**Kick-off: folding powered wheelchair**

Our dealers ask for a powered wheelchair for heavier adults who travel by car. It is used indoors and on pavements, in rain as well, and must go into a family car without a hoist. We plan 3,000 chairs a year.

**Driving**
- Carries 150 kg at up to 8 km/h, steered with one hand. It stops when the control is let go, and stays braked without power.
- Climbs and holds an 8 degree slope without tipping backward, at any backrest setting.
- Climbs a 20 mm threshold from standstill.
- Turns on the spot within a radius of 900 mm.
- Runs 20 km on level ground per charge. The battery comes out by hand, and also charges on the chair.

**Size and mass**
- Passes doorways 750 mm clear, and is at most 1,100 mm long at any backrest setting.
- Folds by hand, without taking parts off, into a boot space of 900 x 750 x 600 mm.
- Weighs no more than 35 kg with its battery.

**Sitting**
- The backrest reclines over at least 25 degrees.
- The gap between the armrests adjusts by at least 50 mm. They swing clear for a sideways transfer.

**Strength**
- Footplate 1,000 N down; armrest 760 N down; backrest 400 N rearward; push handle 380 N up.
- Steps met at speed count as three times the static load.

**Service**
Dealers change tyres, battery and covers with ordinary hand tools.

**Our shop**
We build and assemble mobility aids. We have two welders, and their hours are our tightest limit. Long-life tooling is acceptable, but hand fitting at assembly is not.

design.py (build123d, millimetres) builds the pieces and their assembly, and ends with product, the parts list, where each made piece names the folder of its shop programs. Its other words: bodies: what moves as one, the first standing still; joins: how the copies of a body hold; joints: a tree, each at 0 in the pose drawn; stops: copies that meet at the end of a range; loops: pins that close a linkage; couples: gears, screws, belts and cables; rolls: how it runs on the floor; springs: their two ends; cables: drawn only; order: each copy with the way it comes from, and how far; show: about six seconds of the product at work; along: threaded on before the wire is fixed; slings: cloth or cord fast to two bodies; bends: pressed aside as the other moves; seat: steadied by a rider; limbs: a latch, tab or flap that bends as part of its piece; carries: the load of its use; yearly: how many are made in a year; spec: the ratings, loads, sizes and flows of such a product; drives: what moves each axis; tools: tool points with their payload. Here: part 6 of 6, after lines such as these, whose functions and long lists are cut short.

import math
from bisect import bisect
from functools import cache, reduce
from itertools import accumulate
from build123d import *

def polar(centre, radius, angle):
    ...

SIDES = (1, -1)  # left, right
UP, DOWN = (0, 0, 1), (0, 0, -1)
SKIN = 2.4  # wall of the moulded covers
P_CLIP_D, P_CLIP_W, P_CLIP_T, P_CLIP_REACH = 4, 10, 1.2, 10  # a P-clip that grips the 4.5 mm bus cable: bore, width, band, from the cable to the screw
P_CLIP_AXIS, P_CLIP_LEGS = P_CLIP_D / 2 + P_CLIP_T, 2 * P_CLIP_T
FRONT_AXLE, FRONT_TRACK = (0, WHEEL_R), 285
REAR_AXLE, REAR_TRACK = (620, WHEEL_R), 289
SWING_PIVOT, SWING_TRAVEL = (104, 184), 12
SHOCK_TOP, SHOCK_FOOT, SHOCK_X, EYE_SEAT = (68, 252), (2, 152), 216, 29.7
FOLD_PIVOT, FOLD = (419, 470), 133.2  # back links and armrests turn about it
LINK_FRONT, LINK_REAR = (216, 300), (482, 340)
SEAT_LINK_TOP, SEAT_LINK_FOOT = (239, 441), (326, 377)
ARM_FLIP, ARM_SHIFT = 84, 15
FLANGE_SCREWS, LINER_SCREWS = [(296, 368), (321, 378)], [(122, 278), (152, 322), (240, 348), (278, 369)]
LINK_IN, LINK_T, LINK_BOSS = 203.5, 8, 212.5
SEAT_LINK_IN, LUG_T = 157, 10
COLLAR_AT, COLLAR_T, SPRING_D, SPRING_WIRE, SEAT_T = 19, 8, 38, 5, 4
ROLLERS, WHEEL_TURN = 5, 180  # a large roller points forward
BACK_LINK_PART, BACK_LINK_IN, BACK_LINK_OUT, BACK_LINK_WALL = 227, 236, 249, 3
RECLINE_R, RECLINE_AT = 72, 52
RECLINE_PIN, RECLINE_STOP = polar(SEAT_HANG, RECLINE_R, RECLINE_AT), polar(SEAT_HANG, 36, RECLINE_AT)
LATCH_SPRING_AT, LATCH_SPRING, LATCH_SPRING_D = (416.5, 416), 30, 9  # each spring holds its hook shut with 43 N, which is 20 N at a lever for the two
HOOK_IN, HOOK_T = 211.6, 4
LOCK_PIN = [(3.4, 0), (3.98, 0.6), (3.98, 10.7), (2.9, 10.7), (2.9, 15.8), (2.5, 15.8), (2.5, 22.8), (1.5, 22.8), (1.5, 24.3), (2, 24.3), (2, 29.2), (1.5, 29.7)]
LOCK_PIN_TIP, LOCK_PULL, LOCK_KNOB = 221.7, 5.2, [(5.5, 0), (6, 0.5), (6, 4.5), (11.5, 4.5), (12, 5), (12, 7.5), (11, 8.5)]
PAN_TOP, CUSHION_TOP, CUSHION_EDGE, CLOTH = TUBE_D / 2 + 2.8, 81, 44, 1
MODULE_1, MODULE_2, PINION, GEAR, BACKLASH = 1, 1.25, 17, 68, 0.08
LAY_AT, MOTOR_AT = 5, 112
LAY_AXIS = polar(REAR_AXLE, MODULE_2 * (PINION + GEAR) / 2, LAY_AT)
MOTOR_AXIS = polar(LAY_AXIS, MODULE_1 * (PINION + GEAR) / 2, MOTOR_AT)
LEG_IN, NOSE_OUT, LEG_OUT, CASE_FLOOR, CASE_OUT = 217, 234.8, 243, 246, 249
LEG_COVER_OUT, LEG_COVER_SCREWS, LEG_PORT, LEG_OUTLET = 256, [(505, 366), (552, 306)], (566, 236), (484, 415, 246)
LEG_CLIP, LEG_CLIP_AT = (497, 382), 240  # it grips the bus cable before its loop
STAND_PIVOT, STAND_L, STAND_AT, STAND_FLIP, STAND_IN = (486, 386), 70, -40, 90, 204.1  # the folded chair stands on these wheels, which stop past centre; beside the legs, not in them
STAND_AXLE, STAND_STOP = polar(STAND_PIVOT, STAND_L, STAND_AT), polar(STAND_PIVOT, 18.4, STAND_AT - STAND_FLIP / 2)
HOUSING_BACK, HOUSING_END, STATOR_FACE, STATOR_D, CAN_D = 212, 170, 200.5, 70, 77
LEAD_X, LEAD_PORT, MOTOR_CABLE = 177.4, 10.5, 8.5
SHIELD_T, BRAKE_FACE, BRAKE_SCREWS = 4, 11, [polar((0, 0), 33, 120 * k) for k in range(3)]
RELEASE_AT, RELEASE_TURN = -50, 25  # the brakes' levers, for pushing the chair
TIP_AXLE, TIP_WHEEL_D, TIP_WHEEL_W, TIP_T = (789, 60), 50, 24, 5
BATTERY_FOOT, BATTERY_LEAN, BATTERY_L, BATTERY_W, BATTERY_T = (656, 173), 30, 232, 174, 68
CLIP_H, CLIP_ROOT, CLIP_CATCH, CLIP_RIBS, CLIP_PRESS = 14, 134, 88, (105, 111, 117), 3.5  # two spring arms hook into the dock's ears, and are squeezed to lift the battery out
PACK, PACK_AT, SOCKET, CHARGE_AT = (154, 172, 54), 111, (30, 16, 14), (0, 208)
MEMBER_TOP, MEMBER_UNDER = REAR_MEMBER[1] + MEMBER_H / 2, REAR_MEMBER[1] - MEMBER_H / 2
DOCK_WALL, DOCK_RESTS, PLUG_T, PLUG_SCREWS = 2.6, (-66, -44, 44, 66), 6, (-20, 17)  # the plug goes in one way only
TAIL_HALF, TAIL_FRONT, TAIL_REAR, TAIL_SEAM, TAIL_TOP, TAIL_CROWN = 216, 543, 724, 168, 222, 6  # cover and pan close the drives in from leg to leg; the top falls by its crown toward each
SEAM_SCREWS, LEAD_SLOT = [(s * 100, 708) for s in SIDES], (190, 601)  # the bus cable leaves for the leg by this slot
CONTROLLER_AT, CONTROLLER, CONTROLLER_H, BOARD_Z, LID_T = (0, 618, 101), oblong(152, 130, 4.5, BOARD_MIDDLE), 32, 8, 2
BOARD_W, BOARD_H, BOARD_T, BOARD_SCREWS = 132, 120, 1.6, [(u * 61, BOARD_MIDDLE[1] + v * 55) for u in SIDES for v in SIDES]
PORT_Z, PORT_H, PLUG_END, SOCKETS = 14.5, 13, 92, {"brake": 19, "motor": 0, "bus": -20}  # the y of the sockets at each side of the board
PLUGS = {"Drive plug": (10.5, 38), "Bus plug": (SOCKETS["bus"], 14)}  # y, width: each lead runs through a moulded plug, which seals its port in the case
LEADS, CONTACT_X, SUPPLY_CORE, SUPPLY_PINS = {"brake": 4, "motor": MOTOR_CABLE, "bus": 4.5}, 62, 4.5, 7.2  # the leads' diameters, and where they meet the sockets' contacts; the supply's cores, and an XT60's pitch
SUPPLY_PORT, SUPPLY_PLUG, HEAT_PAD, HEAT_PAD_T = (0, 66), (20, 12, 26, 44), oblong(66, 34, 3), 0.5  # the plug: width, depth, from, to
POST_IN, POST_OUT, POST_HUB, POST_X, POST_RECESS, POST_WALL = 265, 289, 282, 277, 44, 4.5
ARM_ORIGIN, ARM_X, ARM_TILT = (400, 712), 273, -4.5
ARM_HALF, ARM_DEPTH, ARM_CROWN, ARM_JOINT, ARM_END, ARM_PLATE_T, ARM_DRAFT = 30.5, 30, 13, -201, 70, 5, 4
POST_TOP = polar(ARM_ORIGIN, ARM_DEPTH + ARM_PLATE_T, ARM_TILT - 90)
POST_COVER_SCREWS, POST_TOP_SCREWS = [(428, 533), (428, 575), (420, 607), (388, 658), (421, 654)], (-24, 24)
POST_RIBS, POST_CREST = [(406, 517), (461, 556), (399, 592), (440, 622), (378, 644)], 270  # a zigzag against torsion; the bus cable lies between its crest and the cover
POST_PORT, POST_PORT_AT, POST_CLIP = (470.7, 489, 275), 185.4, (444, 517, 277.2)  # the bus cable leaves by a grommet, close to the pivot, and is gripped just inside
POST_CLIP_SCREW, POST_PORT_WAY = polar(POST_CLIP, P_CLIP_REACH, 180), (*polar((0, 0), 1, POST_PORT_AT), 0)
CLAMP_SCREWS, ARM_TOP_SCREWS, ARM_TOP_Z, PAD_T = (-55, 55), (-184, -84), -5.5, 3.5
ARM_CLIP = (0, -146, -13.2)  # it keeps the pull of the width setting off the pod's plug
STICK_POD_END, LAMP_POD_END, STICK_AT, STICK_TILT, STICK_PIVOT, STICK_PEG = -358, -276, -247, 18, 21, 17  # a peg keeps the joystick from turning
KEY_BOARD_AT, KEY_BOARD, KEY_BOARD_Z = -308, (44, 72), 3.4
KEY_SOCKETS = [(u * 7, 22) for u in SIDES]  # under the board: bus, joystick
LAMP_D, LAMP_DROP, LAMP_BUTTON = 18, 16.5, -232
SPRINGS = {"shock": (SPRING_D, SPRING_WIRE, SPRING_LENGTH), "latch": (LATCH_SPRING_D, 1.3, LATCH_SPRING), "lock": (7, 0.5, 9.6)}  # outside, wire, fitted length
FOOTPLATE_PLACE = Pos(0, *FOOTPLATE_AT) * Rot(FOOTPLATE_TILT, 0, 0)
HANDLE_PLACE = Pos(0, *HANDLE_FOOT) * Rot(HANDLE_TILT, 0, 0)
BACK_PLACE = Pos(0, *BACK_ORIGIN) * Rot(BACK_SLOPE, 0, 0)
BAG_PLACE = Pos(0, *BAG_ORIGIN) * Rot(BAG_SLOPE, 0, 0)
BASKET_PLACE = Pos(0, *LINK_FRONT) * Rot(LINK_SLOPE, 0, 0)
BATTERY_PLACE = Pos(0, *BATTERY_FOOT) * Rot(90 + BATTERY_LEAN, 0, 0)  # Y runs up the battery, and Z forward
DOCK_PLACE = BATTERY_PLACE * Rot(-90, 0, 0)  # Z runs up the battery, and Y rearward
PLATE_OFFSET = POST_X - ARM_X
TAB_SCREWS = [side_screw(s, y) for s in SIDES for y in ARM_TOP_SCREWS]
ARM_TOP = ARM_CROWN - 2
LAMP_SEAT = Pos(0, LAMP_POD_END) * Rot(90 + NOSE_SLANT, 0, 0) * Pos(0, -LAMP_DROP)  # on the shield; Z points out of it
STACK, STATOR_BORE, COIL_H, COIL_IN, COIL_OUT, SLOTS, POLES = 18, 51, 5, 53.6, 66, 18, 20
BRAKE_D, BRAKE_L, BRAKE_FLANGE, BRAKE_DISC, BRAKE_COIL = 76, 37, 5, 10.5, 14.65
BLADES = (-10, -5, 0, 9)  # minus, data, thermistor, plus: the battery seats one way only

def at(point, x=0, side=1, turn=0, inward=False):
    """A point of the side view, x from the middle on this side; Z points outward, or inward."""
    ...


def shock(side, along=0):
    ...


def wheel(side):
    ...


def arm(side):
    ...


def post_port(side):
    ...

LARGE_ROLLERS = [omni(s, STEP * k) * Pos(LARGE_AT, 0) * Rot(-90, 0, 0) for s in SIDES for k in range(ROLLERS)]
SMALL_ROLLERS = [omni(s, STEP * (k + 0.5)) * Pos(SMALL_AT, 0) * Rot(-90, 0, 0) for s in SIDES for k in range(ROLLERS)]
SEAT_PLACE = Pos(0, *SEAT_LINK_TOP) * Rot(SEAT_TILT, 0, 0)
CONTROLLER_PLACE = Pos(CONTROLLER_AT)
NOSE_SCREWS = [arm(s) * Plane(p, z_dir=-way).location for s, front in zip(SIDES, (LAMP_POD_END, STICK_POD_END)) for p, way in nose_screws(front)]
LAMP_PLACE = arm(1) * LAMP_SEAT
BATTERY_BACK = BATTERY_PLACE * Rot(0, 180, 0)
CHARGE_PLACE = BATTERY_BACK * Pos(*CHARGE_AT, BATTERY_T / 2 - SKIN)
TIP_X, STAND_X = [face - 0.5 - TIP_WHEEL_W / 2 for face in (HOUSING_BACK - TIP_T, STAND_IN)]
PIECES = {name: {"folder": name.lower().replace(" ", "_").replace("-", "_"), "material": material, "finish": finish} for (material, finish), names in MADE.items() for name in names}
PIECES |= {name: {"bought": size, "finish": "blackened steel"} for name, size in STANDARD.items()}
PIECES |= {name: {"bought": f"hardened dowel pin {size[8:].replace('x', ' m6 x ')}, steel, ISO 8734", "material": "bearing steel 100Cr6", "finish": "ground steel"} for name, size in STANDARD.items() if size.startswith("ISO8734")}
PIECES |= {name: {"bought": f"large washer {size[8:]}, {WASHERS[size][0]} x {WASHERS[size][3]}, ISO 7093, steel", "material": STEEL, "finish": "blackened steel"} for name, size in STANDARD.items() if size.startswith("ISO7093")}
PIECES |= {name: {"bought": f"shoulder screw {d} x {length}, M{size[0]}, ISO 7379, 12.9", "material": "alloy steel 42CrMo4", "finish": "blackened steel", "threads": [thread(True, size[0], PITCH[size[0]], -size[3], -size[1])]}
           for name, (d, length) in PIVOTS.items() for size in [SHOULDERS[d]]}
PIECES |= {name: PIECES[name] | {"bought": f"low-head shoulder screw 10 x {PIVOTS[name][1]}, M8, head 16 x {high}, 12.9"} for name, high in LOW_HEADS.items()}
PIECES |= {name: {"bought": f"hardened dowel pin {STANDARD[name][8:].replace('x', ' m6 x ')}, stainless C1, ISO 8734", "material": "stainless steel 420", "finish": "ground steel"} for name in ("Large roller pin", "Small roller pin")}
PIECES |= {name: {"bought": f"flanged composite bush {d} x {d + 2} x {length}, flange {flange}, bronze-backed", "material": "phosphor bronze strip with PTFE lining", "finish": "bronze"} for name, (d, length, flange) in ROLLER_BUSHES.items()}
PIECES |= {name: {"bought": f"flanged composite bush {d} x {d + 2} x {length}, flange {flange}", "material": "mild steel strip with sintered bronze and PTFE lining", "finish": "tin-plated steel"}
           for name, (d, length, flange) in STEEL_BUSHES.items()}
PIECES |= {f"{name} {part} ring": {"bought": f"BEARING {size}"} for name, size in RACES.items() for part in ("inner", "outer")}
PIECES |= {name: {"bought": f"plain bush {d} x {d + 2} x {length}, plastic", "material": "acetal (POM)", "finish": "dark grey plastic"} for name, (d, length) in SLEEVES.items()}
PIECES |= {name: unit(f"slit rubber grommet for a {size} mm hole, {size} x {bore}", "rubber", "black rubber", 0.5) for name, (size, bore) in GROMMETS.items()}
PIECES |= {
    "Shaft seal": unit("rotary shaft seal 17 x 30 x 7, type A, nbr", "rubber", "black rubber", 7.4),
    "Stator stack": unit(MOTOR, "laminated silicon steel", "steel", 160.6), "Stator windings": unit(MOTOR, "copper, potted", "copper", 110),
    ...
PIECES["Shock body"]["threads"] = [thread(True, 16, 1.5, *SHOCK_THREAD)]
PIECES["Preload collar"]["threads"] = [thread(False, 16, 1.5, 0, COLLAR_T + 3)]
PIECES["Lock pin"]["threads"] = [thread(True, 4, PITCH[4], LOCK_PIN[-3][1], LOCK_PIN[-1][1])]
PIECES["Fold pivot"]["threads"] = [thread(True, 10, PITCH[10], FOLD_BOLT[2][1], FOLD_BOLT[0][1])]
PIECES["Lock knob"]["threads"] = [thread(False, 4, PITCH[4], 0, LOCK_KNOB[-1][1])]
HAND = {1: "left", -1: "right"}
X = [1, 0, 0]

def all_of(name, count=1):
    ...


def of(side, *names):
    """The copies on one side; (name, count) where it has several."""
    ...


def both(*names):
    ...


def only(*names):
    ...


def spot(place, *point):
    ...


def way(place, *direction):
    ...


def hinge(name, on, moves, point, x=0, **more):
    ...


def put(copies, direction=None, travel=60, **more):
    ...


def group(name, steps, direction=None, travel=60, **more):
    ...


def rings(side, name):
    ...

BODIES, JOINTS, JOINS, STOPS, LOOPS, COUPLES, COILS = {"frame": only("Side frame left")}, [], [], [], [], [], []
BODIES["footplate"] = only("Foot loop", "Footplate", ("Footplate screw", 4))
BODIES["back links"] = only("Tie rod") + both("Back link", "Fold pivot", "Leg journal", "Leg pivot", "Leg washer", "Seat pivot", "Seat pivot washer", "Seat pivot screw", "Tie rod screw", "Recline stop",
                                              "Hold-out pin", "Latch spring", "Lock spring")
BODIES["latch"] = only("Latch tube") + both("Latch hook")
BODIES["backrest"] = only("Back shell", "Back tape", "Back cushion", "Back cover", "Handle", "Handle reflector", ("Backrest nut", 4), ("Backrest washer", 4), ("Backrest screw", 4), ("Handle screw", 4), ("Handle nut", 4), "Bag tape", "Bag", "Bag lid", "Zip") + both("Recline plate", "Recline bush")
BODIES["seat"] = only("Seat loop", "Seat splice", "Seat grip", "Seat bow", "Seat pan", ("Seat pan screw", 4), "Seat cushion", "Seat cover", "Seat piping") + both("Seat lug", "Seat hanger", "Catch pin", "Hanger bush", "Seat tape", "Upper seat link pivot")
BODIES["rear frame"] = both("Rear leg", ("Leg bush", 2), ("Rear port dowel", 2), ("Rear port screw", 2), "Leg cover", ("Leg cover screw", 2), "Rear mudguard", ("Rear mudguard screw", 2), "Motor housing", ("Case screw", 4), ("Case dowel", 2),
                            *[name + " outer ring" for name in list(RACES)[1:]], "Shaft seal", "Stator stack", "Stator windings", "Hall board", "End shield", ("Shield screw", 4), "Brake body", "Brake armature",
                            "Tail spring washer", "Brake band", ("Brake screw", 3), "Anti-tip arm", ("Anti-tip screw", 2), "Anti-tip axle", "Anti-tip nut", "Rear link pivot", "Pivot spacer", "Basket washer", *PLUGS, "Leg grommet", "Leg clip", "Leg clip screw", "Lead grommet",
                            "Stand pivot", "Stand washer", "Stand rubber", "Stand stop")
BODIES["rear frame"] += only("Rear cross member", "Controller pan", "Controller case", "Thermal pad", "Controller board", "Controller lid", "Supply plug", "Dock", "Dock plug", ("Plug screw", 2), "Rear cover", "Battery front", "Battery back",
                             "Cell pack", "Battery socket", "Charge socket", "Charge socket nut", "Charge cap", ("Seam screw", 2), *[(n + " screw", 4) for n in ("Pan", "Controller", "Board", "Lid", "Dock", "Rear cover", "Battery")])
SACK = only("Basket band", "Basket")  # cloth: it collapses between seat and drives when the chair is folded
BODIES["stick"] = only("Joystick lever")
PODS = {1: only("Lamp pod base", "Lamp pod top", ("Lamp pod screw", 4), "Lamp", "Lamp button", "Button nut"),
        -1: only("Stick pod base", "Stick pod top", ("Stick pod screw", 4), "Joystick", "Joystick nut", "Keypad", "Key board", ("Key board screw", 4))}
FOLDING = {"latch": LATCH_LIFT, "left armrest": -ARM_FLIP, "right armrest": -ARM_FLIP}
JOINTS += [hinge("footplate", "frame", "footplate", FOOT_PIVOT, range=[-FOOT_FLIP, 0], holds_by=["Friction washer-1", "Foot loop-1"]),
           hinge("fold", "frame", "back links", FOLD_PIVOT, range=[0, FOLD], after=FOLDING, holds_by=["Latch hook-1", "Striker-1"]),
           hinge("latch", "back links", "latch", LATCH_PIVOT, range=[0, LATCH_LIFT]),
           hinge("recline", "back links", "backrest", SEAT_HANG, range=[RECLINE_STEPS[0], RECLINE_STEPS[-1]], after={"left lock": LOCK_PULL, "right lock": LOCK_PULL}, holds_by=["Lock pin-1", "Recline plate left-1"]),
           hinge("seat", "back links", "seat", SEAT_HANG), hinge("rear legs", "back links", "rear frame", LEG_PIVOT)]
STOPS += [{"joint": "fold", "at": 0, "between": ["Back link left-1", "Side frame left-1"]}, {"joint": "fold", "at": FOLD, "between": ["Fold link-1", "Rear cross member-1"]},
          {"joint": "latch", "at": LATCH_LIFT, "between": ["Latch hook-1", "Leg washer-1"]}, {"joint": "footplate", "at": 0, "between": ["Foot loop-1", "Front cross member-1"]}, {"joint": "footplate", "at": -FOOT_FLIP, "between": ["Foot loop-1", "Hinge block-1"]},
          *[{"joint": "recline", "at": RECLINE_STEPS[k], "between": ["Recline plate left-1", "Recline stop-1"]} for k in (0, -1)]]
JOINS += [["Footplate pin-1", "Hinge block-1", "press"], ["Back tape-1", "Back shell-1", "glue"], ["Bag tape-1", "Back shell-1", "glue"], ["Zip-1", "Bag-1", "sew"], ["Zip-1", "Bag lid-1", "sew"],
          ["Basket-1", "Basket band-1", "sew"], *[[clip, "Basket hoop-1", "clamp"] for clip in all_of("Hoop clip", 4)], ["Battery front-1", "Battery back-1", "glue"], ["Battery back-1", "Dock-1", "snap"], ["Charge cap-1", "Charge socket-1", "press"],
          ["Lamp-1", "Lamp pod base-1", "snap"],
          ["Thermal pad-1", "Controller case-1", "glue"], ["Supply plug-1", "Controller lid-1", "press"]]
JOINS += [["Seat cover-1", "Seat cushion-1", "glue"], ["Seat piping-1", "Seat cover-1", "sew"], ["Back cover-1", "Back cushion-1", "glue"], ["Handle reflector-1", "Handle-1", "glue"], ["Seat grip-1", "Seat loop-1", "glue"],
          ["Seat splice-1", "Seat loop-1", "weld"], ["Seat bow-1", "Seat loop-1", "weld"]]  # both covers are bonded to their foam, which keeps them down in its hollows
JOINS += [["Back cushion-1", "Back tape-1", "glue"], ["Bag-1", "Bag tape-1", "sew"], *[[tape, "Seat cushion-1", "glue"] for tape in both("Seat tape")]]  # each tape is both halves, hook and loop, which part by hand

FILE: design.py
for s, hand in HAND.items():
    pair = lambda a, b, how: [[first, *of(s, b), how] for first in of(s, a)]
    BODIES |= {
        f"{hand} swing arm": of(s, "Swing arm", ("Swing bush", 2), "Lower eye bolt", "Front mudguard", ("Front mudguard screw", 2), ("Hub bearing inner ring", 2),
                                "Front axle", "Axle keeper", "Axle keeper screw", "Axle spacer", "Front axle washer", "Front axle bolt"),
        f"{hand} shock rod": of(s, "Shock rod", "Spring seat", "Bump stop") + of(s, ("Eye bush", 2))[1:],
        f"{hand} shock body": of(s, "Shock body", "Preload collar", "Shock spring", "Rod bush") + of(s, ("Eye bush", 2))[:1],
        f"{hand} front wheel": of(s, "Omni hub", ("Hub bearing outer ring", 2), ("Bracket screw", 2 * ROLLERS), "Wheel cover", *[(n, ROLLERS) for n in ("Roller bracket", "Large roller pin", "Small roller pin", "Wheel cover screw")]),
        f"{hand} lock": of(s, "Lock pin", "Lock knob"), f"{hand} seat link": of(s, "Seat link", ("Seat link bush", 2)), f"{hand} fold link": of(s, "Fold link", ("Fold link bush", 2), ("Basket spacer", 2), ("Basket screw", 2)),
        f"{hand} wheel": of(s, "Output shaft", "Output wheel", "Wheel bearing inner ring", "Output bearing inner ring", "Wheel key", "Wheel collar", "Rim", "Rim ring", "Tyre", ("Rim screw", 6), "Axle washer", "Axle nut", "Hub cap", ("Hub cap screw", 3)),
        f"{hand} layshaft": of(s, "Layshaft", "First wheel", "Outer lay bearing inner ring", "Inner lay bearing inner ring"),
        f"{hand} rotor": of(s, "Rotor shaft", "Rotor hub", "Magnet ring", "Pinion bearing inner ring", "Tail bearing inner ring", "Brake disc", "Brake key"), f"{hand} anti-tip wheel": of(s, "Anti-tip wheel"),
        f"{hand} brake lever": of(s, "Brake lever"), f"{hand} stand": of(s, "Stand arm", "Stand axle", "Stand nut"), f"{hand} stand wheel": of(s, "Stand wheel"),
        f"{hand} post": of(s, "Post", ("Post bush", 2), "Armrest stop", "Pivot cap", "Post cover", ("Post cover screw", len(POST_COVER_SCREWS)), "Arm plate", ("Arm plate screw", 2), "Arm grommet",
                           "Armrest lining", "Post grommet", "Post clip", "Post clip screw", "Post reflector"),
        f"{hand} arm": of(s, "Arm beam", "Arm clip", "Arm clip screw", "Arm top", "Arm pad", ("Arm top insert", 4), ("Arm top screw", 4), ("Clamp screw", 2), ("Clamp washer", 2), ("Pod nose screw", 2), ("Pod insert", 2), "Arm reflector") + PODS[s]}
    JOINTS += [
        hinge(f"{hand} suspension", "frame", f"{hand} swing arm", SWING_PIVOT, s * SHOCK_X, range=[-SWING_TRAVEL, 0]), hinge(f"{hand} shock eye", "frame", f"{hand} shock rod", SHOCK_TOP, s * SHOCK_X),
        {"name": f"{hand} shock", "type": "slide", "on": f"{hand} shock rod", "moves": f"{hand} shock body", "at": spot(shock(s), 0, 0, 45), "axis": way(shock(s), *UP)},
        hinge(f"{hand} front wheel", f"{hand} swing arm", f"{hand} front wheel", FRONT_AXLE, s * FRONT_TRACK),
        {"name": f"{hand} lock", "type": "slide", "on": "back links", "moves": f"{hand} lock", "at": [s * BACK_LINK_IN, *RECLINE_PIN], "axis": [s, 0, 0], "range": [0, LOCK_PULL]},
        hinge(f"{hand} seat link", "frame", f"{hand} seat link", SEAT_LINK_FOOT, s * (SEAT_LINK_IN + LINK_T / 2)), hinge(f"{hand} fold link", "frame", f"{hand} fold link", LINK_FRONT, s * (LINK_IN + LINK_T / 2)),
        hinge(f"{hand} wheel", "rear frame", f"{hand} wheel", REAR_AXLE, s * CASE_FLOOR), hinge(f"{hand} layshaft", "rear frame", f"{hand} layshaft", LAY_AXIS, s * NOSE_OUT),
        hinge(f"{hand} rotor", "rear frame", f"{hand} rotor", MOTOR_AXIS, s * STATOR_FACE), hinge(f"{hand} anti-tip wheel", "rear frame", f"{hand} anti-tip wheel", TIP_AXLE, s * TIP_X),
        hinge(f"{hand} brake release", "rear frame", f"{hand} brake lever", MOTOR_AXIS, s * (HOUSING_END - BRAKE_FACE - BRAKE_L), range=[0, RELEASE_TURN], holds_by=of(s, "Brake lever", "Brake body")),
        hinge(f"{hand} stand", "rear frame", f"{hand} stand", STAND_PIVOT, s * STAND_IN, range=[0, STAND_FLIP], holds_by=of(s, "Stand rubber", "Stand arm")),
        hinge(f"{hand} stand wheel", f"{hand} stand", f"{hand} stand wheel", STAND_AXLE, s * STAND_X),
        hinge(f"{hand} armrest", "back links", f"{hand} post", FOLD_PIVOT, s * ARM_X, range=[-ARM_FLIP, 0], holds_by=of(s, "Armrest lining", "Fold pivot")),
        {"name": f"{hand} arm width", "type": "slide", "on": f"{hand} post", "moves": f"{hand} arm", "at": spot(arm(s), 0, 0, -ARM_DEPTH), "axis": [s, 0, 0], "range": [-ARM_SHIFT, ARM_SHIFT], "holds_by": of(s, "Arm beam", "Arm plate")}]
    for k in range(ROLLERS):
        for size, places in (("Large", LARGE_ROLLERS), ("Small", SMALL_ROLLERS)):
            name, place = f"{hand} {size.lower()} roller {k + 1}", places[ROLLERS * (s < 0) + k]
            core, rubber, bushes = of(s, (f"{size} core", ROLLERS))[k], of(s, (f"{size} tread", ROLLERS))[k], of(s, (f"{size} roller bush", 2 * ROLLERS))[2 * k:2 * k + 2]
            BODIES[name] = [core, rubber, *bushes]
            JOINTS.append({"name": name, "type": "hinge", "on": f"{hand} front wheel", "moves": name, "at": spot(place), "axis": way(place, *UP)})
            JOINS += [[rubber, core, "overmould"], *[[b, core, "press"] for b in bushes]]
        JOINS.append([of(s, ("Small roller pin", ROLLERS))[k], of(s, ("Roller bracket", ROLLERS))[k], "press"])
    LOOPS += [{"between": [f"{hand} {a}", b], "at": [s * x, *point], "axis": X} for a, b, x, point in (
        ("shock body", f"{hand} swing arm", SHOCK_X, SHOCK_FOOT), ("seat link", "seat", SEAT_LINK_IN + LINK_T / 2, SEAT_LINK_TOP), ("fold link", "rear frame", LINK_IN + LINK_T / 2, LINK_REAR))]
    COUPLES += [{"follows": f"{hand} layshaft", "drive": f"{hand} wheel", "ratio": -GEAR / PINION, "between": of(s, "Layshaft", "Output wheel")},
                {"follows": f"{hand} rotor", "drive": f"{hand} layshaft", "ratio": -GEAR / PINION, "between": of(s, "Rotor shaft", "First wheel")}]
    STOPS += [*[{"joint": f"{hand} suspension", "at": a, "between": of(s, "Swing arm", "Swing pin")} for a in (0, -SWING_TRAVEL)],
              *[{"joint": f"{hand} stand", "at": a, "between": of(s, "Stand arm", "Stand stop")} for a in (0, STAND_FLIP)],
              *[{"joint": f"{hand} armrest", "at": a, "between": of(s, "Armrest stop", anvil)} for a, anvil in ((0, "Seat pivot"), (-ARM_FLIP, "Back link"))],
              *[{"joint": f"{hand} arm width", "at": a, "between": [of(s, ("Clamp screw", 2))[0], *of(s, "Arm plate")]} for a in (-ARM_SHIFT, ARM_SHIFT)],
              {"joint": f"{hand} lock", "at": 0, "between": of(s, "Lock knob", "Back link")}, {"joint": f"{hand} lock", "at": LOCK_PULL, "between": of(s, "Lock pin", "Back link")}]
    COILS += [{"copy": of(s, copy)[0], "from": [first, spot(place)], "to": [second, spot(place, 0, 0, SPRINGS[copy.split()[0].lower()][2])]} for copy, first, second, place in (
        ("Shock spring", f"{hand} shock body", f"{hand} shock rod", shock(s, COLLAR_AT + COLLAR_T)), ("Latch spring", "latch", "back links", Pos(s * (HOOK_IN + HOOK_T / 2), *LATCH_SPRING_AT)),
        ("Lock spring", f"{hand} lock", "back links", at(RECLINE_PIN, LOCK_PIN_TIP + LOCK_PIN[2][1], s)))]
    for inner, outer in (("Striker", "Side frame"), ("Swing pin", "Side frame"), ("Cheek bush", "Side frame"), (("Swing bush", 2), "Swing arm"), (("Hub bearing outer ring", 2), "Omni hub"), ("Recline stop", "Back link"),
                         ("Recline bush", "Recline plate"), ("Hanger bush", "Seat hanger"), (("Seat link bush", 2), "Seat link"), (("Fold link bush", 2), "Fold link"), (("Leg bush", 2), "Rear leg"), (("Case dowel", 2), "Rear leg"),
                         ("Journal", "Side frame"), ("Leg journal", "Back link"), ("Seat pivot", "Back link"), ("Hold-out pin", "Back link"), ("Front axle", "Swing arm"), ("Rod bush", "Shock body"), ("Bump stop", "Shock rod"),
                         ("Shaft seal", "Rear leg"), ("Tail spring washer", "End shield"), ("Brake band", "Brake body"), ("Output shaft", "Output wheel"), ("Output shaft", "Wheel bearing inner ring"), ("Output shaft", "Output bearing inner ring"),
                         ("Layshaft", "First wheel"), ("Layshaft", "Outer lay bearing inner ring"), ("Layshaft", "Inner lay bearing inner ring"), ("Rotor shaft", "Pinion bearing inner ring"),
                         ("Rotor shaft", "Tail bearing inner ring"), (("Post bush", 2), "Post"), ("Armrest stop", "Post"), ("Pivot cap", "Post"), ("Stand stop", "Rear leg"), 
                         (("Backrest nut", 2), "Recline plate"), (("Arm top insert", 4), "Arm top")):
        JOINS += pair(inner, outer, "press")
    JOINS += [[copy, owner, "press"] for copy, owner in zip(of(s, ("Eye bush", 2)), of(s, "Shock body", "Shock rod"))]
    JOINS += [[copy, f"{end} cross member-1", "press"] for end in ("Front", "Rear") for copy in of(s, (f"{end} port dowel", 2))]
    JOINS += [*pair("Stator stack", "Motor housing", "glue"), *pair("Magnet ring", "Rotor hub", "glue"), *pair("Rotor shaft", "Rotor hub", "glue"), *pair("Arm pad", "Arm top", "glue"),
              *pair("Leg grommet", "Rear leg", "snap"), *pair("Lead grommet", "Motor housing", "snap"), *pair("Post grommet", "Post", "snap"), *pair("Armrest lining", "Post", "glue"),
              *pair("Post reflector", "Post", "glue"), *pair("Arm grommet", "Arm plate", "snap"), *pair("Catch pin", "Seat hanger", "weld"), *pair("Arm reflector", "Arm beam", "glue"),
              *[[copy, PODS[s][1], "press"] for copy in of(s, ("Pod insert", 2))]]
    JOINS += [[*of(s, a), b + "-1", how] for a, b, how in (("Tube flange", "Cross tube", "weld"), ("Tube lug", "Cross tube", "weld"), ("Latch hook", "Latch tube", "weld"), ("Seat lug", "Seat loop", "weld"),
                                                           ("Seat hanger", "Seat loop", "weld"), ("Seat tape", "Seat pan", "glue"))]
    JOINS += [[copy, "Controller case-1", "press"] for copy in of(s, *PLUGS)]
BODIES["left fold link"] += SACK + only("Basket hoop", ("Hoop clip", 4))  # the two links move as one
JOINTS.append({"name": "stick", "type": "ball", "on": "right arm", "moves": "stick", "at": spot(arm(-1), 0, STICK_AT, STICK_PIVOT), "axis": way(arm(-1), *UP), "range": [-STICK_TILT, STICK_TILT], "holds_by": only("Joystick lever", "Joystick")})


def roller_steps(side, size, k, place):
    core, rubber, *bushes = BODIES[f"{HAND[side]} {size} roller {k + 1}"]
    return [put(core), put(rubber, way(place, *UP), 80), put(bushes[0], way(place, *UP), 40), put(bushes[1], way(place, *DOWN), 40)]


def omni_steps(side):
    """The ring of brackets and rollers is built open, and closed round its last roller."""
    hand, out, inward, steps, open_ring = HAND[side], (side, 0, 0), (-side, 0, 0), [], {}
    brackets, large_pins, small_pins = [of(side, (n, ROLLERS)) for n in ("Roller bracket", "Large roller pin", "Small roller pin")]
    for k in range(ROLLERS):
        j = (k + 1) % ROLLERS
        small, before, after = SMALL_ROLLERS[ROLLERS * (side < 0) + k], LARGE_ROLLERS[ROLLERS * (side < 0) + k], LARGE_ROLLERS[ROLLERS * (side < 0) + j]
        fork = [put(brackets[k]), *group(f"{hand} small roller {k + 1}", roller_steps(side, "small", k, small), way(small, 1, 0, 0)), put(small_pins[k], way(small, *UP), 90)]
        steps += group(f"{hand} fork {k + 1}", fork, way(before, *UP) if k else None, 40)
        open_ring |= {copy: way(small, 45, 0, 0) for copy in [brackets[k], small_pins[k], *BODIES[f"{hand} small roller {k + 1}"]]}
        barrel = [*roller_steps(side, "large", j, after), put(large_pins[j], way(after, *UP))]
        steps += group(f"{hand} large roller {j + 1}", barrel, way(after, *UP), 40) if j else group(f"{hand} large roller 1", barrel, way(after, 1, 0, 0), 130, aside=dict(open_ring))
        open_ring |= {copy: way(after, 45, 0, 0) for copy in [large_pins[j], *BODIES[f"{hand} large roller {j + 1}"]]}
    inner, outer = of(side, ("Hub bearing inner ring", 2)), of(side, ("Hub bearing outer ring", 2))
    hub = [put(of(side, "Omni hub")), put([inner[0], outer[0]], inward, 20), put(of(side, "Axle spacer"), out, 50), put([inner[1], outer[1]], out, 20)]
    return [*steps, *group(f"{hand} hub", hub, inward, 80), put(of(side, ("Bracket screw", 2 * ROLLERS)), out, 50)]


def leg_steps(side):
    """Bearings are pressed onto their shafts first, and slide into the cases."""
    hand, out, inward = HAND[side], (side, 0, 0), (-side, 0, 0)
    step = lambda name, direction=None, travel=60: put(of(side, name), direction, travel)
    housing = [step("Motor housing"), put(of(side, "Stator stack", "Stator windings", "Hall board"), inward), step("Lead grommet", DOWN, 10)]
    output = [step("Output shaft"), step("Output wheel", inward), put(rings(side, "Output bearing"), inward, 20), put(rings(side, "Wheel bearing"), out, 80)]
    lay = [step("Layshaft"), step("First wheel", inward, 30), put(rings(side, "Inner lay bearing"), inward, 20), put(rings(side, "Outer lay bearing"), out, 20)]
    gears = [*group(f"{hand} output", output), *group(f"{hand} lay", lay, (0, *polar((0, 0), 1, LAY_AT)))]
    rotor = [step("Rotor shaft"), put(rings(side, "Pinion bearing"), inward, 90), *group(f"{hand} rotor hub", [step("Rotor hub"), step("Magnet ring", out)], inward, 90), put(rings(side, "Tail bearing"), inward, 40)]
    bushes = of(side, ("Leg bush", 2))
    return [step("Rear leg"), step("Leg grommet", inward, 10), put(bushes[0], inward, 20), put(bushes[1], out, 40), step(("Case dowel", 2), inward, 30), step("Stand stop", inward, 30),
            *group(f"{hand} gears", gears, inward, 120), step("Shaft seal", out, 70),
            *group(f"{hand} housing", housing, inward, 40), step(("Case screw", 4), inward), step("Anti-tip arm", inward), step(("Anti-tip screw", 2), inward), *group(f"{hand} rotor", rotor, inward, 70),
            *group(f"{hand} end shield", [step("End shield"), step("Tail spring washer", out, 20)], inward), step(("Shield screw", 4), inward, 40), put(of(side, "Brake key"), (0, *polar((0, 0), 1, MOTOR_AT)), 50),
            *group(f"{hand} brake", [put(of(side, "Brake body", "Brake armature", "Brake disc", "Brake lever")), step("Brake band", out, 30)], inward, 40), step(("Brake screw", 3), inward),
            step("Anti-tip wheel", inward, 30), step("Anti-tip axle", inward), step("Anti-tip nut", out, 20)]


def wheel_steps(side):
    out, inward = (side, 0, 0), (-side, 0, 0)
    step = lambda name, direction=None, travel=60: put(of(side, name), direction, travel)
    built = [step("Rim"), step("Tyre", inward, 70), step("Rim ring", inward, 50), step(("Rim screw", 6), inward)]
    stand = [step("Stand arm"), step("Stand wheel", inward, 30), step("Stand axle", inward), step("Stand nut", out, 20)]
    return [step("Leg clip", out, 20), step("Leg clip screw", out, 20), step("Leg cover", out), step(("Leg cover screw", 2), inward, 50), step("Rear mudguard", out), step(("Rear mudguard screw", 2), out, 80), step("Wheel collar", out), put(of(side, "Wheel key"), way(wheel(side), 1, 0, 0), 20),
            *group(f"{HAND[side]} wheel", built, out, 80), step("Axle washer", out, 30), step("Axle nut", out, 30), step("Hub cap", out, 30), step(("Hub cap screw", 3), out, 30),
            step("Stand rubber", inward, 20), *group(f"{HAND[side]} stand", stand, inward, 30), step("Stand washer", inward, 20), step("Stand pivot", inward, 30)]


def front_steps(side):
    hand, out, inward, along = HAND[side], (side, 0, 0), (-side, 0, 0), way(shock(side), *UP)
    step = lambda name, direction=None, travel=60: put(of(side, name), direction, travel)
    bushes, eyes = of(side, ("Swing bush", 2)), of(side, ("Eye bush", 2))
    rod = [step("Shock rod"), put(eyes[1], out, 20), step("Spring seat", way(shock(side), *DOWN), 80), step("Bump stop", way(shock(side), *DOWN), 80)]
    strut = [step("Shock body"), put(eyes[0], out, 20), step("Rod bush", along, 30), step("Preload collar", along), step("Shock spring", along, 70), *group(f"{hand} shock rod", rod, along, 100)]
    swing = [step("Swing arm"), put(bushes[0], inward, 20), put(bushes[1], out, 40), step("Front axle", out, 50), step("Axle keeper", inward, 10), step("Axle keeper screw", inward, 20)]
    covers = [step("Side cover", out), step(("Side cover screw", 3), inward, 50), step("Cover corner screw", inward, 50), step("Side liner", inward, 40), step(("Liner screw", len(LINER_SCREWS)), inward, 20)]
    return [step("Journal", out), step("Swing pin", inward), *group(f"{hand} swing arm", swing, inward), step("Swing washer", inward, 20), step("Swing pivot", inward),
            *group(f"{hand} shock", strut, way(shock(side), 0, -1, 0)), step("Upper eye bolt", inward), step("Lower eye bolt", inward), *covers, step("Front mudguard", out, 70),
            step(("Front mudguard screw", 2), out, 70), *group(f"{hand} front wheel", omni_steps(side), out, 90), step("Front axle washer", out, 30), step("Front axle bolt", out, 40),
            step("Wheel cover", out, 30), step(("Wheel cover screw", ROLLERS), out, 40)]


def link_steps(side):
    out, inward = (side, 0, 0), (-side, 0, 0)
    step = lambda name, direction=None, travel=60: put(of(side, name), direction, travel)
    return [step("Back link"), step("Lock spring", inward, 40), step("Lock pin", inward, 50), step("Lock knob", out, 20), step("Hold-out pin", out, 30)]


def arm_steps(side):
    hand, out, inward, up, down = HAND[side], (side, 0, 0), (-side, 0, 0), way(arm(side), *UP), way(arm(side), *DOWN)
    step = lambda name, direction=None, travel=60: put(of(side, name), direction, travel)
    bushes = of(side, ("Post bush", 2))
    post = [step("Post"), put(bushes[0], inward, 30), put(bushes[1], out, 30), step("Armrest stop", inward, 40), step("Armrest lining", out, 20), step("Post reflector", out, 10),
            step("Post grommet", way(post_port(side), *UP), 10), step("Post clip", inward, 30), step("Post clip screw", inward, 30), step("Post cover", inward, 10), step(("Post cover screw", len(POST_COVER_SCREWS)), inward, 20),
            *group(f"{hand} arm plate", [step("Arm plate"), step("Arm grommet", down, 10)], up, 20), step(("Arm plate screw", 2), up, 30)]
    inserts, tabs = [[put(copy, way(arm(side), *-Vector(direction)), 20) for copy, (_, direction) in zip(of(side, (name, 4)), TAB_SCREWS)] for name in ("Arm top insert", "Arm top screw")]
    nuts, noses = [[put(copy, way(place, *UP), 20) for copy, place in zip(of(side, (name, 2)), NOSE_SCREWS[2 * (side < 0):])] for name in ("Pod insert", "Pod nose screw")]
    if side > 0:
        pod = [*group("lamp pod top", [put("Lamp pod top-1"), *nuts, put("Lamp button-1", up, 30), put("Button nut-1", down, 30)], up, 30),
               *group("lamp pod base", [put("Lamp pod base-1"), put("Lamp-1", way(LAMP_PLACE, *UP), 30)], down, 40), put(all_of("Lamp pod screw", 4), down, 50)]
    else:
        top = [put("Stick pod top-1"), *nuts, put(only("Joystick", "Joystick lever"), up, 30), put("Joystick nut-1", down, 30), put("Keypad-1", down, 30), put("Key board-1", down, 20), put(all_of("Key board screw", 4), down, 20)]
        pod = [*group("stick pod top", top, up, 30), put("Stick pod base-1", down, 40), put(all_of("Stick pod screw", 4), down, 50)]
    beam = [step("Arm beam"), step("Arm clip", up, 30), step("Arm clip screw", up, 30), *group(f"{hand} arm top", [step("Arm top"), *inserts], up, 30), *tabs, step("Arm pad", up, 10), step("Arm reflector", way(arm(side), 0, 1, 0), 20), *pod, *noses]
    return [step("Fold spring washer", out, 20), step("Spring ring", out, 20), *group(f"{hand} post", post, out), step("Fold pivot", out, 70), step("Pivot cap", out, 20), *group(f"{hand} arm", beam, up, 20), step(("Clamp washer", 2), down, 10), step(("Clamp screw", 2), down, 20)]


def linked_steps(side, link, *pivots):
    inward = (-side, 0, 0)
    return [*group(f"{HAND[side]} {link.lower()}", [put(of(side, link)), put(of(side, (link + " bush", 2)), (side, 0, 0), 20)], inward, 15), put(of(side, *pivots), inward, 50)]


def each_side(name, inward=False, travel=60):
    return [put(of(s, name), (-s if inward else s, 0, 0), travel) for s in SIDES]


LEFT, REARWARD = (1, 0, 0), (0, 1, 0)
FORE, AFT, SEAT_UP, PLUG_UP = way(BACK_PLACE, *UP), way(BACK_PLACE, *DOWN), way(SEAT_PLACE, *UP), way(DOCK_PLACE, *UP)
CONTROLLER_STEPS = [put("Controller case-1"), put("Thermal pad-1", UP, 40), put("Controller board-1", UP, 40), put(all_of("Board screw", 4), UP, 40),
                    put("Controller lid-1", UP, 10), put(all_of("Lid screw", 4), UP, 20)]
# The supply lead is threaded through the dock, XT60 first, and hangs from it; it is plugged in, with the drive and bus leads, while the pan is held 100 below its place.
PAN_STEPS = [put("Controller pan-1"), *group("controller", CONTROLLER_STEPS, UP, 100), put(all_of("Controller screw", 4), DOWN, 20), put("Supply plug-1", UP, 20), *each_side("Drive plug", travel=30), *each_side("Bus plug", travel=30)]
REAR_STEPS = [put("Rear cross member-1"), *each_side(("Rear port dowel", 2), travel=20), *[step for s in SIDES for step in group(f"{HAND[s]} leg", leg_steps(s), (s, 0, 0), 100)], *each_side(("Rear port screw", 2)),
              *group("dock", [put("Dock-1"), put("Dock plug-1", PLUG_UP, 110), put(all_of("Plug screw", 2), way(DOCK_PLACE, *DOWN), 20)], PLUG_UP, 110), put(all_of("Dock screw", 4), UP, 20),
              *group("pan", PAN_STEPS, DOWN, 100), put(all_of("Pan screw", 4), DOWN, 90),
              put("Rear cover-1", path=[[0, 0, 110], [0, 200, 0]]), put(all_of("Rear cover screw", 4), UP, 30), put(all_of("Seam screw", 2), DOWN, 70), *wheel_steps(1), *wheel_steps(-1)]
BACK_STEPS = [put("Tie rod-1"), *group("latch", [put("Latch tube-1"), *each_side("Latch hook", travel=30)], LEFT, 480), put(both("Latch spring"), UP, 20),
              *[step for s in SIDES for step in group(f"{HAND[s]} back link", link_steps(s), (s, 0, 0), 50)], *each_side("Tie rod screw", travel=30)]
BACKREST_STEPS = [put("Back shell-1"), *[step for s in SIDES for step in group(f"{HAND[s]} recline plate", [put(of(s, "Recline plate")), put(of(s, "Recline bush"), (s, 0, 0), 10), put(of(s, ("Backrest nut", 2)), AFT, 10)], AFT, 100)],
                  put(all_of("Backrest washer", 4), FORE), put(all_of("Backrest screw", 4), FORE), put("Handle-1", AFT), put(all_of("Handle screw", 4), FORE), put(all_of("Handle nut", 4), AFT, 10), put("Back tape-1", FORE, 20), put("Back cushion-1", FORE, 120), put("Back cover-1", FORE, 20),
                  put("Handle reflector-1", way(BACK_PLACE * HANDLE_PLACE, 0, 1, 0), 20), put("Bag tape-1", AFT, 20)]
SEAT_STEPS = [put("Seat loop-1"), put("Seat splice-1", way(SEAT_PLACE, 0, -1, 0), 20), *each_side("Seat hanger", travel=20), *each_side("Catch pin", travel=20), *each_side("Hanger bush", travel=10), put("Seat bow-1", way(SEAT_PLACE, *DOWN), 30), put(both("Seat lug"), SEAT_UP, 30),
              put("Seat grip-1", way(SEAT_PLACE, *DOWN), 30)]
BATTERY_STEPS = [put("Battery back-1"), put("Charge socket-1", way(CHARGE_PLACE, *DOWN), 40), put("Charge socket nut-1", way(CHARGE_PLACE, *UP), 20), put("Charge cap-1", way(CHARGE_PLACE, *UP), 20),
                 put(only("Cell pack", "Battery socket"), way(BATTERY_PLACE, *UP)), put("Battery front-1", way(BATTERY_PLACE, *UP), 40), put(all_of("Battery screw", 4), way(BATTERY_PLACE, *UP))]
REAR_HALF = [*group("rear frame", REAR_STEPS), *group("back links", BACK_STEPS, (0, -0.707, 0.707), 120), *each_side("Leg journal"), *each_side("Leg washer", True, 20), *each_side("Leg pivot", True, 40)]
ORDER = [put("Front cross member-1"), *each_side(("Front port dowel", 2), travel=20), *each_side("Side frame"), *each_side(("Front port screw", 2), travel=80), *each_side("Cheek bush", True, 50),
         *group("cross tube", [put("Cross tube-1"), *each_side("Tube lug"), *each_side("Tube flange", travel=10)], DOWN, 100), *each_side(("Flange screw", 2), True, 25), *front_steps(1), *front_steps(-1),
         put(all_of("Block sleeve", 4)[:2], UP, 20), put("Hinge block-1", UP, 20), put(all_of("Block screw", 2), UP), put(all_of("Block sleeve", 4)[2:], DOWN, 25),
         put(all_of("Block washer", 2), DOWN, 20), put(all_of("Block nut", 2), DOWN, 20), put("Foot loop-1", UP, 100), put(both("Friction washer"), REARWARD, 40), put("Footplate pin-1", LEFT, 125),
         put("Footplate-1", way(FOOTPLATE_PLACE, *UP), 100), put(all_of("Footplate screw", 4), way(FOOTPLATE_PLACE, *UP), 20),
         *group("rear half", REAR_HALF, REARWARD, 150), *each_side("Striker"),
         *linked_steps(1, "Fold link", "Front link pivot"), *linked_steps(-1, "Fold link", "Front link pivot"),
         *group("basket", [put("Basket band-1"), put("Basket-1", DOWN, 20), put("Basket hoop-1", way(BASKET_PLACE, *UP), 40)], DOWN, 100), put(both(("Basket spacer", 2), "Pivot spacer"), DOWN, 30),
         *each_side("Basket washer", True, 20), *each_side("Rear link pivot", True, 70), *each_side(("Hoop clip", 2), True, 20), *each_side(("Basket screw", 2), True, 30),
         *group("backrest", BACKREST_STEPS, (0, *polar((0, 0), 1, RECLINE_AT)), 150, aside={c: [s * LOCK_PULL, 0, 0] for s in SIDES for c in of(s, "Lock pin", "Lock knob")}), *each_side("Recline stop", travel=30),
         *group("seat", SEAT_STEPS, (0, -0.64, 0.77), 150), *each_side("Seat pivot", travel=80), *each_side("Seat pivot washer", True, 20), *each_side("Seat pivot screw", True, 30), *arm_steps(1), *arm_steps(-1),
         *linked_steps(1, "Seat link", "Lower seat link pivot", "Upper seat link pivot"), *linked_steps(-1, "Seat link", "Lower seat link pivot", "Upper seat link pivot"),
         put("Seat pan-1", path=[[0, 0, 20], [0, -300, 100]]), put(all_of("Seat pan screw", 4), SEAT_UP, 20), put(both("Seat tape"), SEAT_UP, 10),
         *group("seat cushion", [put("Seat cushion-1"), put("Seat cover-1", SEAT_UP, 80), put("Seat piping-1", SEAT_UP, 60)], (0, -0.707, 0.707), 200),
         *group("bag", [put("Bag-1"), put("Zip-1", way(BAG_PLACE, *UP), 120), put("Bag lid-1", way(BAG_PLACE, *DOWN), 20)], (0, 0.98, -0.2), 120), *group("battery", BATTERY_STEPS, path=[way(DOCK_PLACE, 0, 0, 42), way(DOCK_PLACE, 0, 80, 0), [0, 300, 0]])]


def cable(d, *spans):
    """spans: (body, the place that its points are given in, the side, (point, direction), ...)."""
    flip = lambda v, side: Vector(*[k * u for k, u in zip((side, 1, 1), v)])
    return {"d": d, "finish": "black rubber", "through": [[body, spot(place, *flip(p, side)), way(place, *flip(v, side).normalized())] for body, place, side, *points in spans for p, v in points]}


def from_controller(side, name):
    return ("rear frame", CONTROLLER_PLACE, side, *[((x, SOCKETS[name], PORT_Z), LEFT) for x in (CONTACT_X, PLUG_END, PLUG_END + 10)])


# Rails: PACK, 25.2 V, fused at 40 A in the pack, from the cells through socket and dock plug (50 A) and the supply lead (6 mm2, XT60) to the controller board; +24V behind two 30 A relays in parallel;
#   +12V, 1 A, from the step-down converter: gate drivers, bus and lamp; +5V, 0.2 A: Hall sensors; +3V3, 0.1 A: processor and CAN. The key board makes its own 5 V and 3.3 V.
# On, off and stop: the power key toggles a latch on the key board, without a processor; its output is RUN. When RUN falls, or the bus cable breaks, the relays open, the converter stops
#   and both brakes fall. The processor can open the relays too. Switched off, the chair draws under 1 mA.
#   RUN also lies on the bridges' break inputs, so that the relays open without load.
# The processor adds up what the two shunts read, and holds the pack's current to 38 A: rated torque (31 A) to full speed, and peak torque on both wheels up to 4.5 km/h.
# Each motor: a bridge of six MOSFETs, 15 A rated and 30 A peak, with a shunt that reads both ways; its cable has three cores of 2.5 mm2, five for the Hall sensors and one for the winding's thermistor.
# Each brake: a 2 A fuse and a MOSFET with a freewheel diode, 0.62 A to open and then chopped to half. Without current it holds.
#   Its lever's switch comes to the processor on a core of its own: a chair that is set to freewheel won't start.
# Braking charges the pack. The charger ends at 28.7 V, which leaves room for it; over 29.4 V the controller slows the chair, and stops it on the brakes.
# Charging: 3 A, at the socket on the battery, through the pack's protection board; its third pin makes that board cut the output while a charger is plugged in.
# Joystick, keys and charge gauge: the key board, over the right bus cable (+12V, ground, CAN, RUN, and KEY for the latch). The left one feeds the lamp through its button.
#   Each axis of the joystick has two sensors of opposite slope, each with its own divider and input: if their sum is 5 % off, or the stick is off centre at power-on, the chair stops.
#   The bus leads are threaded from the controller, small plug first, and are gripped by P-clips in leg, post and arm. The free loop between the first two is 290 long; fold and armrest need 240 at most.
WORLD, FORWARD, CLIP_ENDS = Location(), (0, -1, 0), (-P_CLIP_W / 2, P_CLIP_W / 2)
SUPPLY_LOOP = [((32, 670, 146), (1, -0.1, 0)), ((72, 650, 143), (1, -0.1, 0)), ((94, 671, 150), (0, 1, 0.4)), ((70, 694, 163), (-1, 0, 0.2)), ((24, 688, 166), (-1, -0.1, 0))]  # the lead's slack lies over the controller's lid
CABLES = [*[cable(SUPPLY_CORE, ("rear frame", DOCK_PLACE, s, ((5, 0, -PLUG_T), DOWN)), ("rear frame", WORLD, s, *SUPPLY_LOOP),
                  ("rear frame", CONTROLLER_PLACE, s, *[((SUPPLY_PINS / 2, SUPPLY_PORT[1], z), DOWN) for z in (SUPPLY_PLUG[3], BOARD_Z + BOARD_T)])) for s in SIDES],
          cable(3, ("right arm", arm(-1), 1, ((KEY_SOCKETS[1][0], STICK_AT - 11, -6), (0, -1, -0.4)), ((KEY_SOCKETS[1][0], STICK_AT - 27, -12), FORWARD), ((KEY_SOCKETS[1][0], KEY_BOARD_AT + KEY_SOCKETS[1][1], -1), UP))),
          cable(3, ("left arm", arm(1), 1, ((0, LAMP_BUTTON - 8, -3), FORWARD), (spot(LAMP_SEAT, 0, 4, -16), way(LAMP_SEAT, *UP))))]
CABLES += [cable(d, ("rear frame", BATTERY_PLACE, 1, *[((x, v, 0), FORWARD) for v in (PACK_AT - PACK[1] / 2, SOCKET[1])])) for x, d in zip(BLADES, (4.5, 1.6, 1.6, 4.5))]  # the pack's leads
CABLES.append(cable(3, ("rear frame", BATTERY_PLACE, 1, ((0, PACK_AT + PACK[1] / 2, -8), (0, 1, 0)), ((*CHARGE_AT, SKIN + 10 - BATTERY_T / 2), DOWN))))

for s, hand in HAND.items():
    in_pod = [((0, LAMP_BUTTON + 8, -3), FORWARD)] if s > 0 else [((-KEY_SOCKETS[0][0], STICK_AT - 23, -17), FORWARD), ((-KEY_SOCKETS[0][0], KEY_BOARD_AT + KEY_SOCKETS[0][1], -1), UP)]
    CABLES += [
        cable(LEADS["motor"], from_controller(s, "motor"), ("rear frame", Pos(0, *MOTOR_AXIS), s, ((LEAD_X - 32, -53, -57), (1, -0.1, -0.15)), ((LEAD_X, -26, -68), (0, 1, 0)), ((LEAD_X, 0, -43), UP), ((LEAD_X, 0, -COIL_OUT / 2), UP))),
        cable(LEADS["brake"], from_controller(s, "brake"), ("rear frame", Pos(0, *MOTOR_AXIS), s, ((133, *polar((0, 0), BRAKE_D / 2, -75)), (0, *polar((0, 0), 1, 105))))),
        cable(LEADS["bus"], from_controller(s, "bus"),
              ("rear frame", WORLD, s, ((150, 590, 136), (1, 0, 0.8)), *[((*LEAD_SLOT, z), UP) for z in (MEMBER_TOP - 12, TAIL_TOP - 5)], ((193, 584, 235), (0.3, -1, 0.1)), ((LEG_IN - 3, *LEG_PORT), LEFT), ((LEG_IN + 6, *LEG_PORT), LEFT),
               ((247, 567, 262), UP), ((247, 566, 312), (0, -0.4, 1)), ((247, 524, 367), (0, -1, 0.6)), *[((LEG_OUT + P_CLIP_AXIS, *polar(LEG_CLIP, u, LEG_CLIP_AT - 90)), (0, *polar((0, 0), 1, LEG_CLIP_AT - 90))) for u in CLIP_ENDS],
               ((LEG_OUTLET[2], *LEG_OUTLET[:2]), (0, 0.4, 0.92)), ((250, 508, 430), (0.1, 1, -0.1)), ((257, 552, 408), (0.1, 1, 0))),
              (f"{hand} post", WORLD, s, ((266, 588, 456), (0.1, 0, 1)), ((272, 540, 502), (0.1, -1, 0)), *[((POST_PORT[2], *polar(POST_PORT, u, POST_PORT_AT)), (0, *POST_PORT_WAY[:2])) for u in (0, POST_WALL + 2)], ((POST_PORT[2], 450, 494), (0, -1, 1)),
               *[((POST_CLIP[2] - P_CLIP_AXIS, POST_CLIP[0], POST_CLIP[1] + u), UP) for u in CLIP_ENDS], *[((POST_CREST - 2.6, *p), (0, *v)) for p, v in (((444, 544), (0, 1)), ((438, 601), (-0.4, 1)), ((404, 638), (-0.6, 1)))],
               ((POST_X, *polar(POST_TOP, 12, ARM_TILT - 90)), way(arm(s), *UP))),
              (f"{hand} arm", arm(s), s, ((PLATE_OFFSET, 0, 2 - ARM_DEPTH), UP), ((PLATE_OFFSET, -20, -8), FORWARD), *[((0, ARM_CLIP[1] - u, ARM_CLIP[2] + P_CLIP_AXIS), FORWARD) for u in CLIP_ENDS],
               ((0, ARM_JOINT + 4, -10), FORWARD), *in_pod))]

product = {
    "name": "Folding powered wheelchair", "yearly": 3000, "pieces": PIECES, "bodies": BODIES, "joins": JOINS, "joints": JOINTS, "stops": STOPS, "loops": LOOPS, "couples": COUPLES, "springs": COILS,
    "limbs": [{"name": f"battery clip {k}", "of": "Battery back-1", "box": [[min(s * 90, s * 101), 73, -1], [max(s * 90, s * 101), CLIP_ROOT - 2, CLIP_H + 1]], "at": spot(BATTERY_BACK, s * 93.5, CLIP_ROOT, CLIP_H / 2),
               "axis": way(BATTERY_BACK, 0, 0, -s), "range": [0, CLIP_PRESS]} for k, s in enumerate(SIDES, 1)],
    "bends": [of(s, "Bump stop", "Shock body") for s in SIDES] + [of(s, "Bump stop", "Rod bush") for s in SIDES],
    "slings": [[copy, "left fold link", "rear frame"] for copy in SACK],
    "drives": [{"joint": f"{hand} wheel", "by": of(s, "Stator stack", "Magnet ring"), "rated": 19, "peak": 38, "speed": 1000, "brake": True} for s, hand in HAND.items()],
    "tools": [{"on": "Seat pan-1", "at": spot(SEAT_PLACE, 0, 110, CUSHION_TOP), "payload_kg": 150}],
    "rolls": {"along": [0, -1, 0], "wheels": [[f"{hand} wheel", *of(s, "Tyre")] for s, hand in HAND.items()] + [[f"{hand} front wheel", *of(s, ("Large tread", ROLLERS), ("Small tread", ROLLERS))] for s, hand in HAND.items()]},
    "cables": CABLES, "order": ORDER, "seat": "Seat cover-1",
    "show": [{"move": {"stick.tilt": STICK_TILT}, "seconds": 0.3}, {"move": {"roll": 600}, "seconds": 1.5}, {"move": {"stick.tilt": 0}, "seconds": 0.2},
             {"move": {**FOLDING, "footplate": -46, "left stand": STAND_FLIP, "right stand": STAND_FLIP}, "seconds": 1.4}, {"move": {"fold": FOLD}, "seconds": 2.4}, {"move": {"latch": 0}, "seconds": 0.3}],
    "carries": [{"on": ["Seat pan-1"], "newtons": 1470}],
    "spec": {"size": [640, 987, 932], "grams": 39300, "volts": 25.2, "watts": 420,
             "loads": [{"on": "Footplate-1", "newtons": 1000, "way": list(DOWN), "at": spot(FOOTPLATE_PLACE, 0, -80, 0)}, {"on": "Arm pad-1", "newtons": 760, "way": list(DOWN), "at": spot(arm(1), 0, -120, ARM_TOP + PAD_T)},
                       {"on": "Back shell-1", "newtons": 400, "way": AFT}, {"on": "Handle-1", "newtons": 380, "way": list(UP)}]},
}
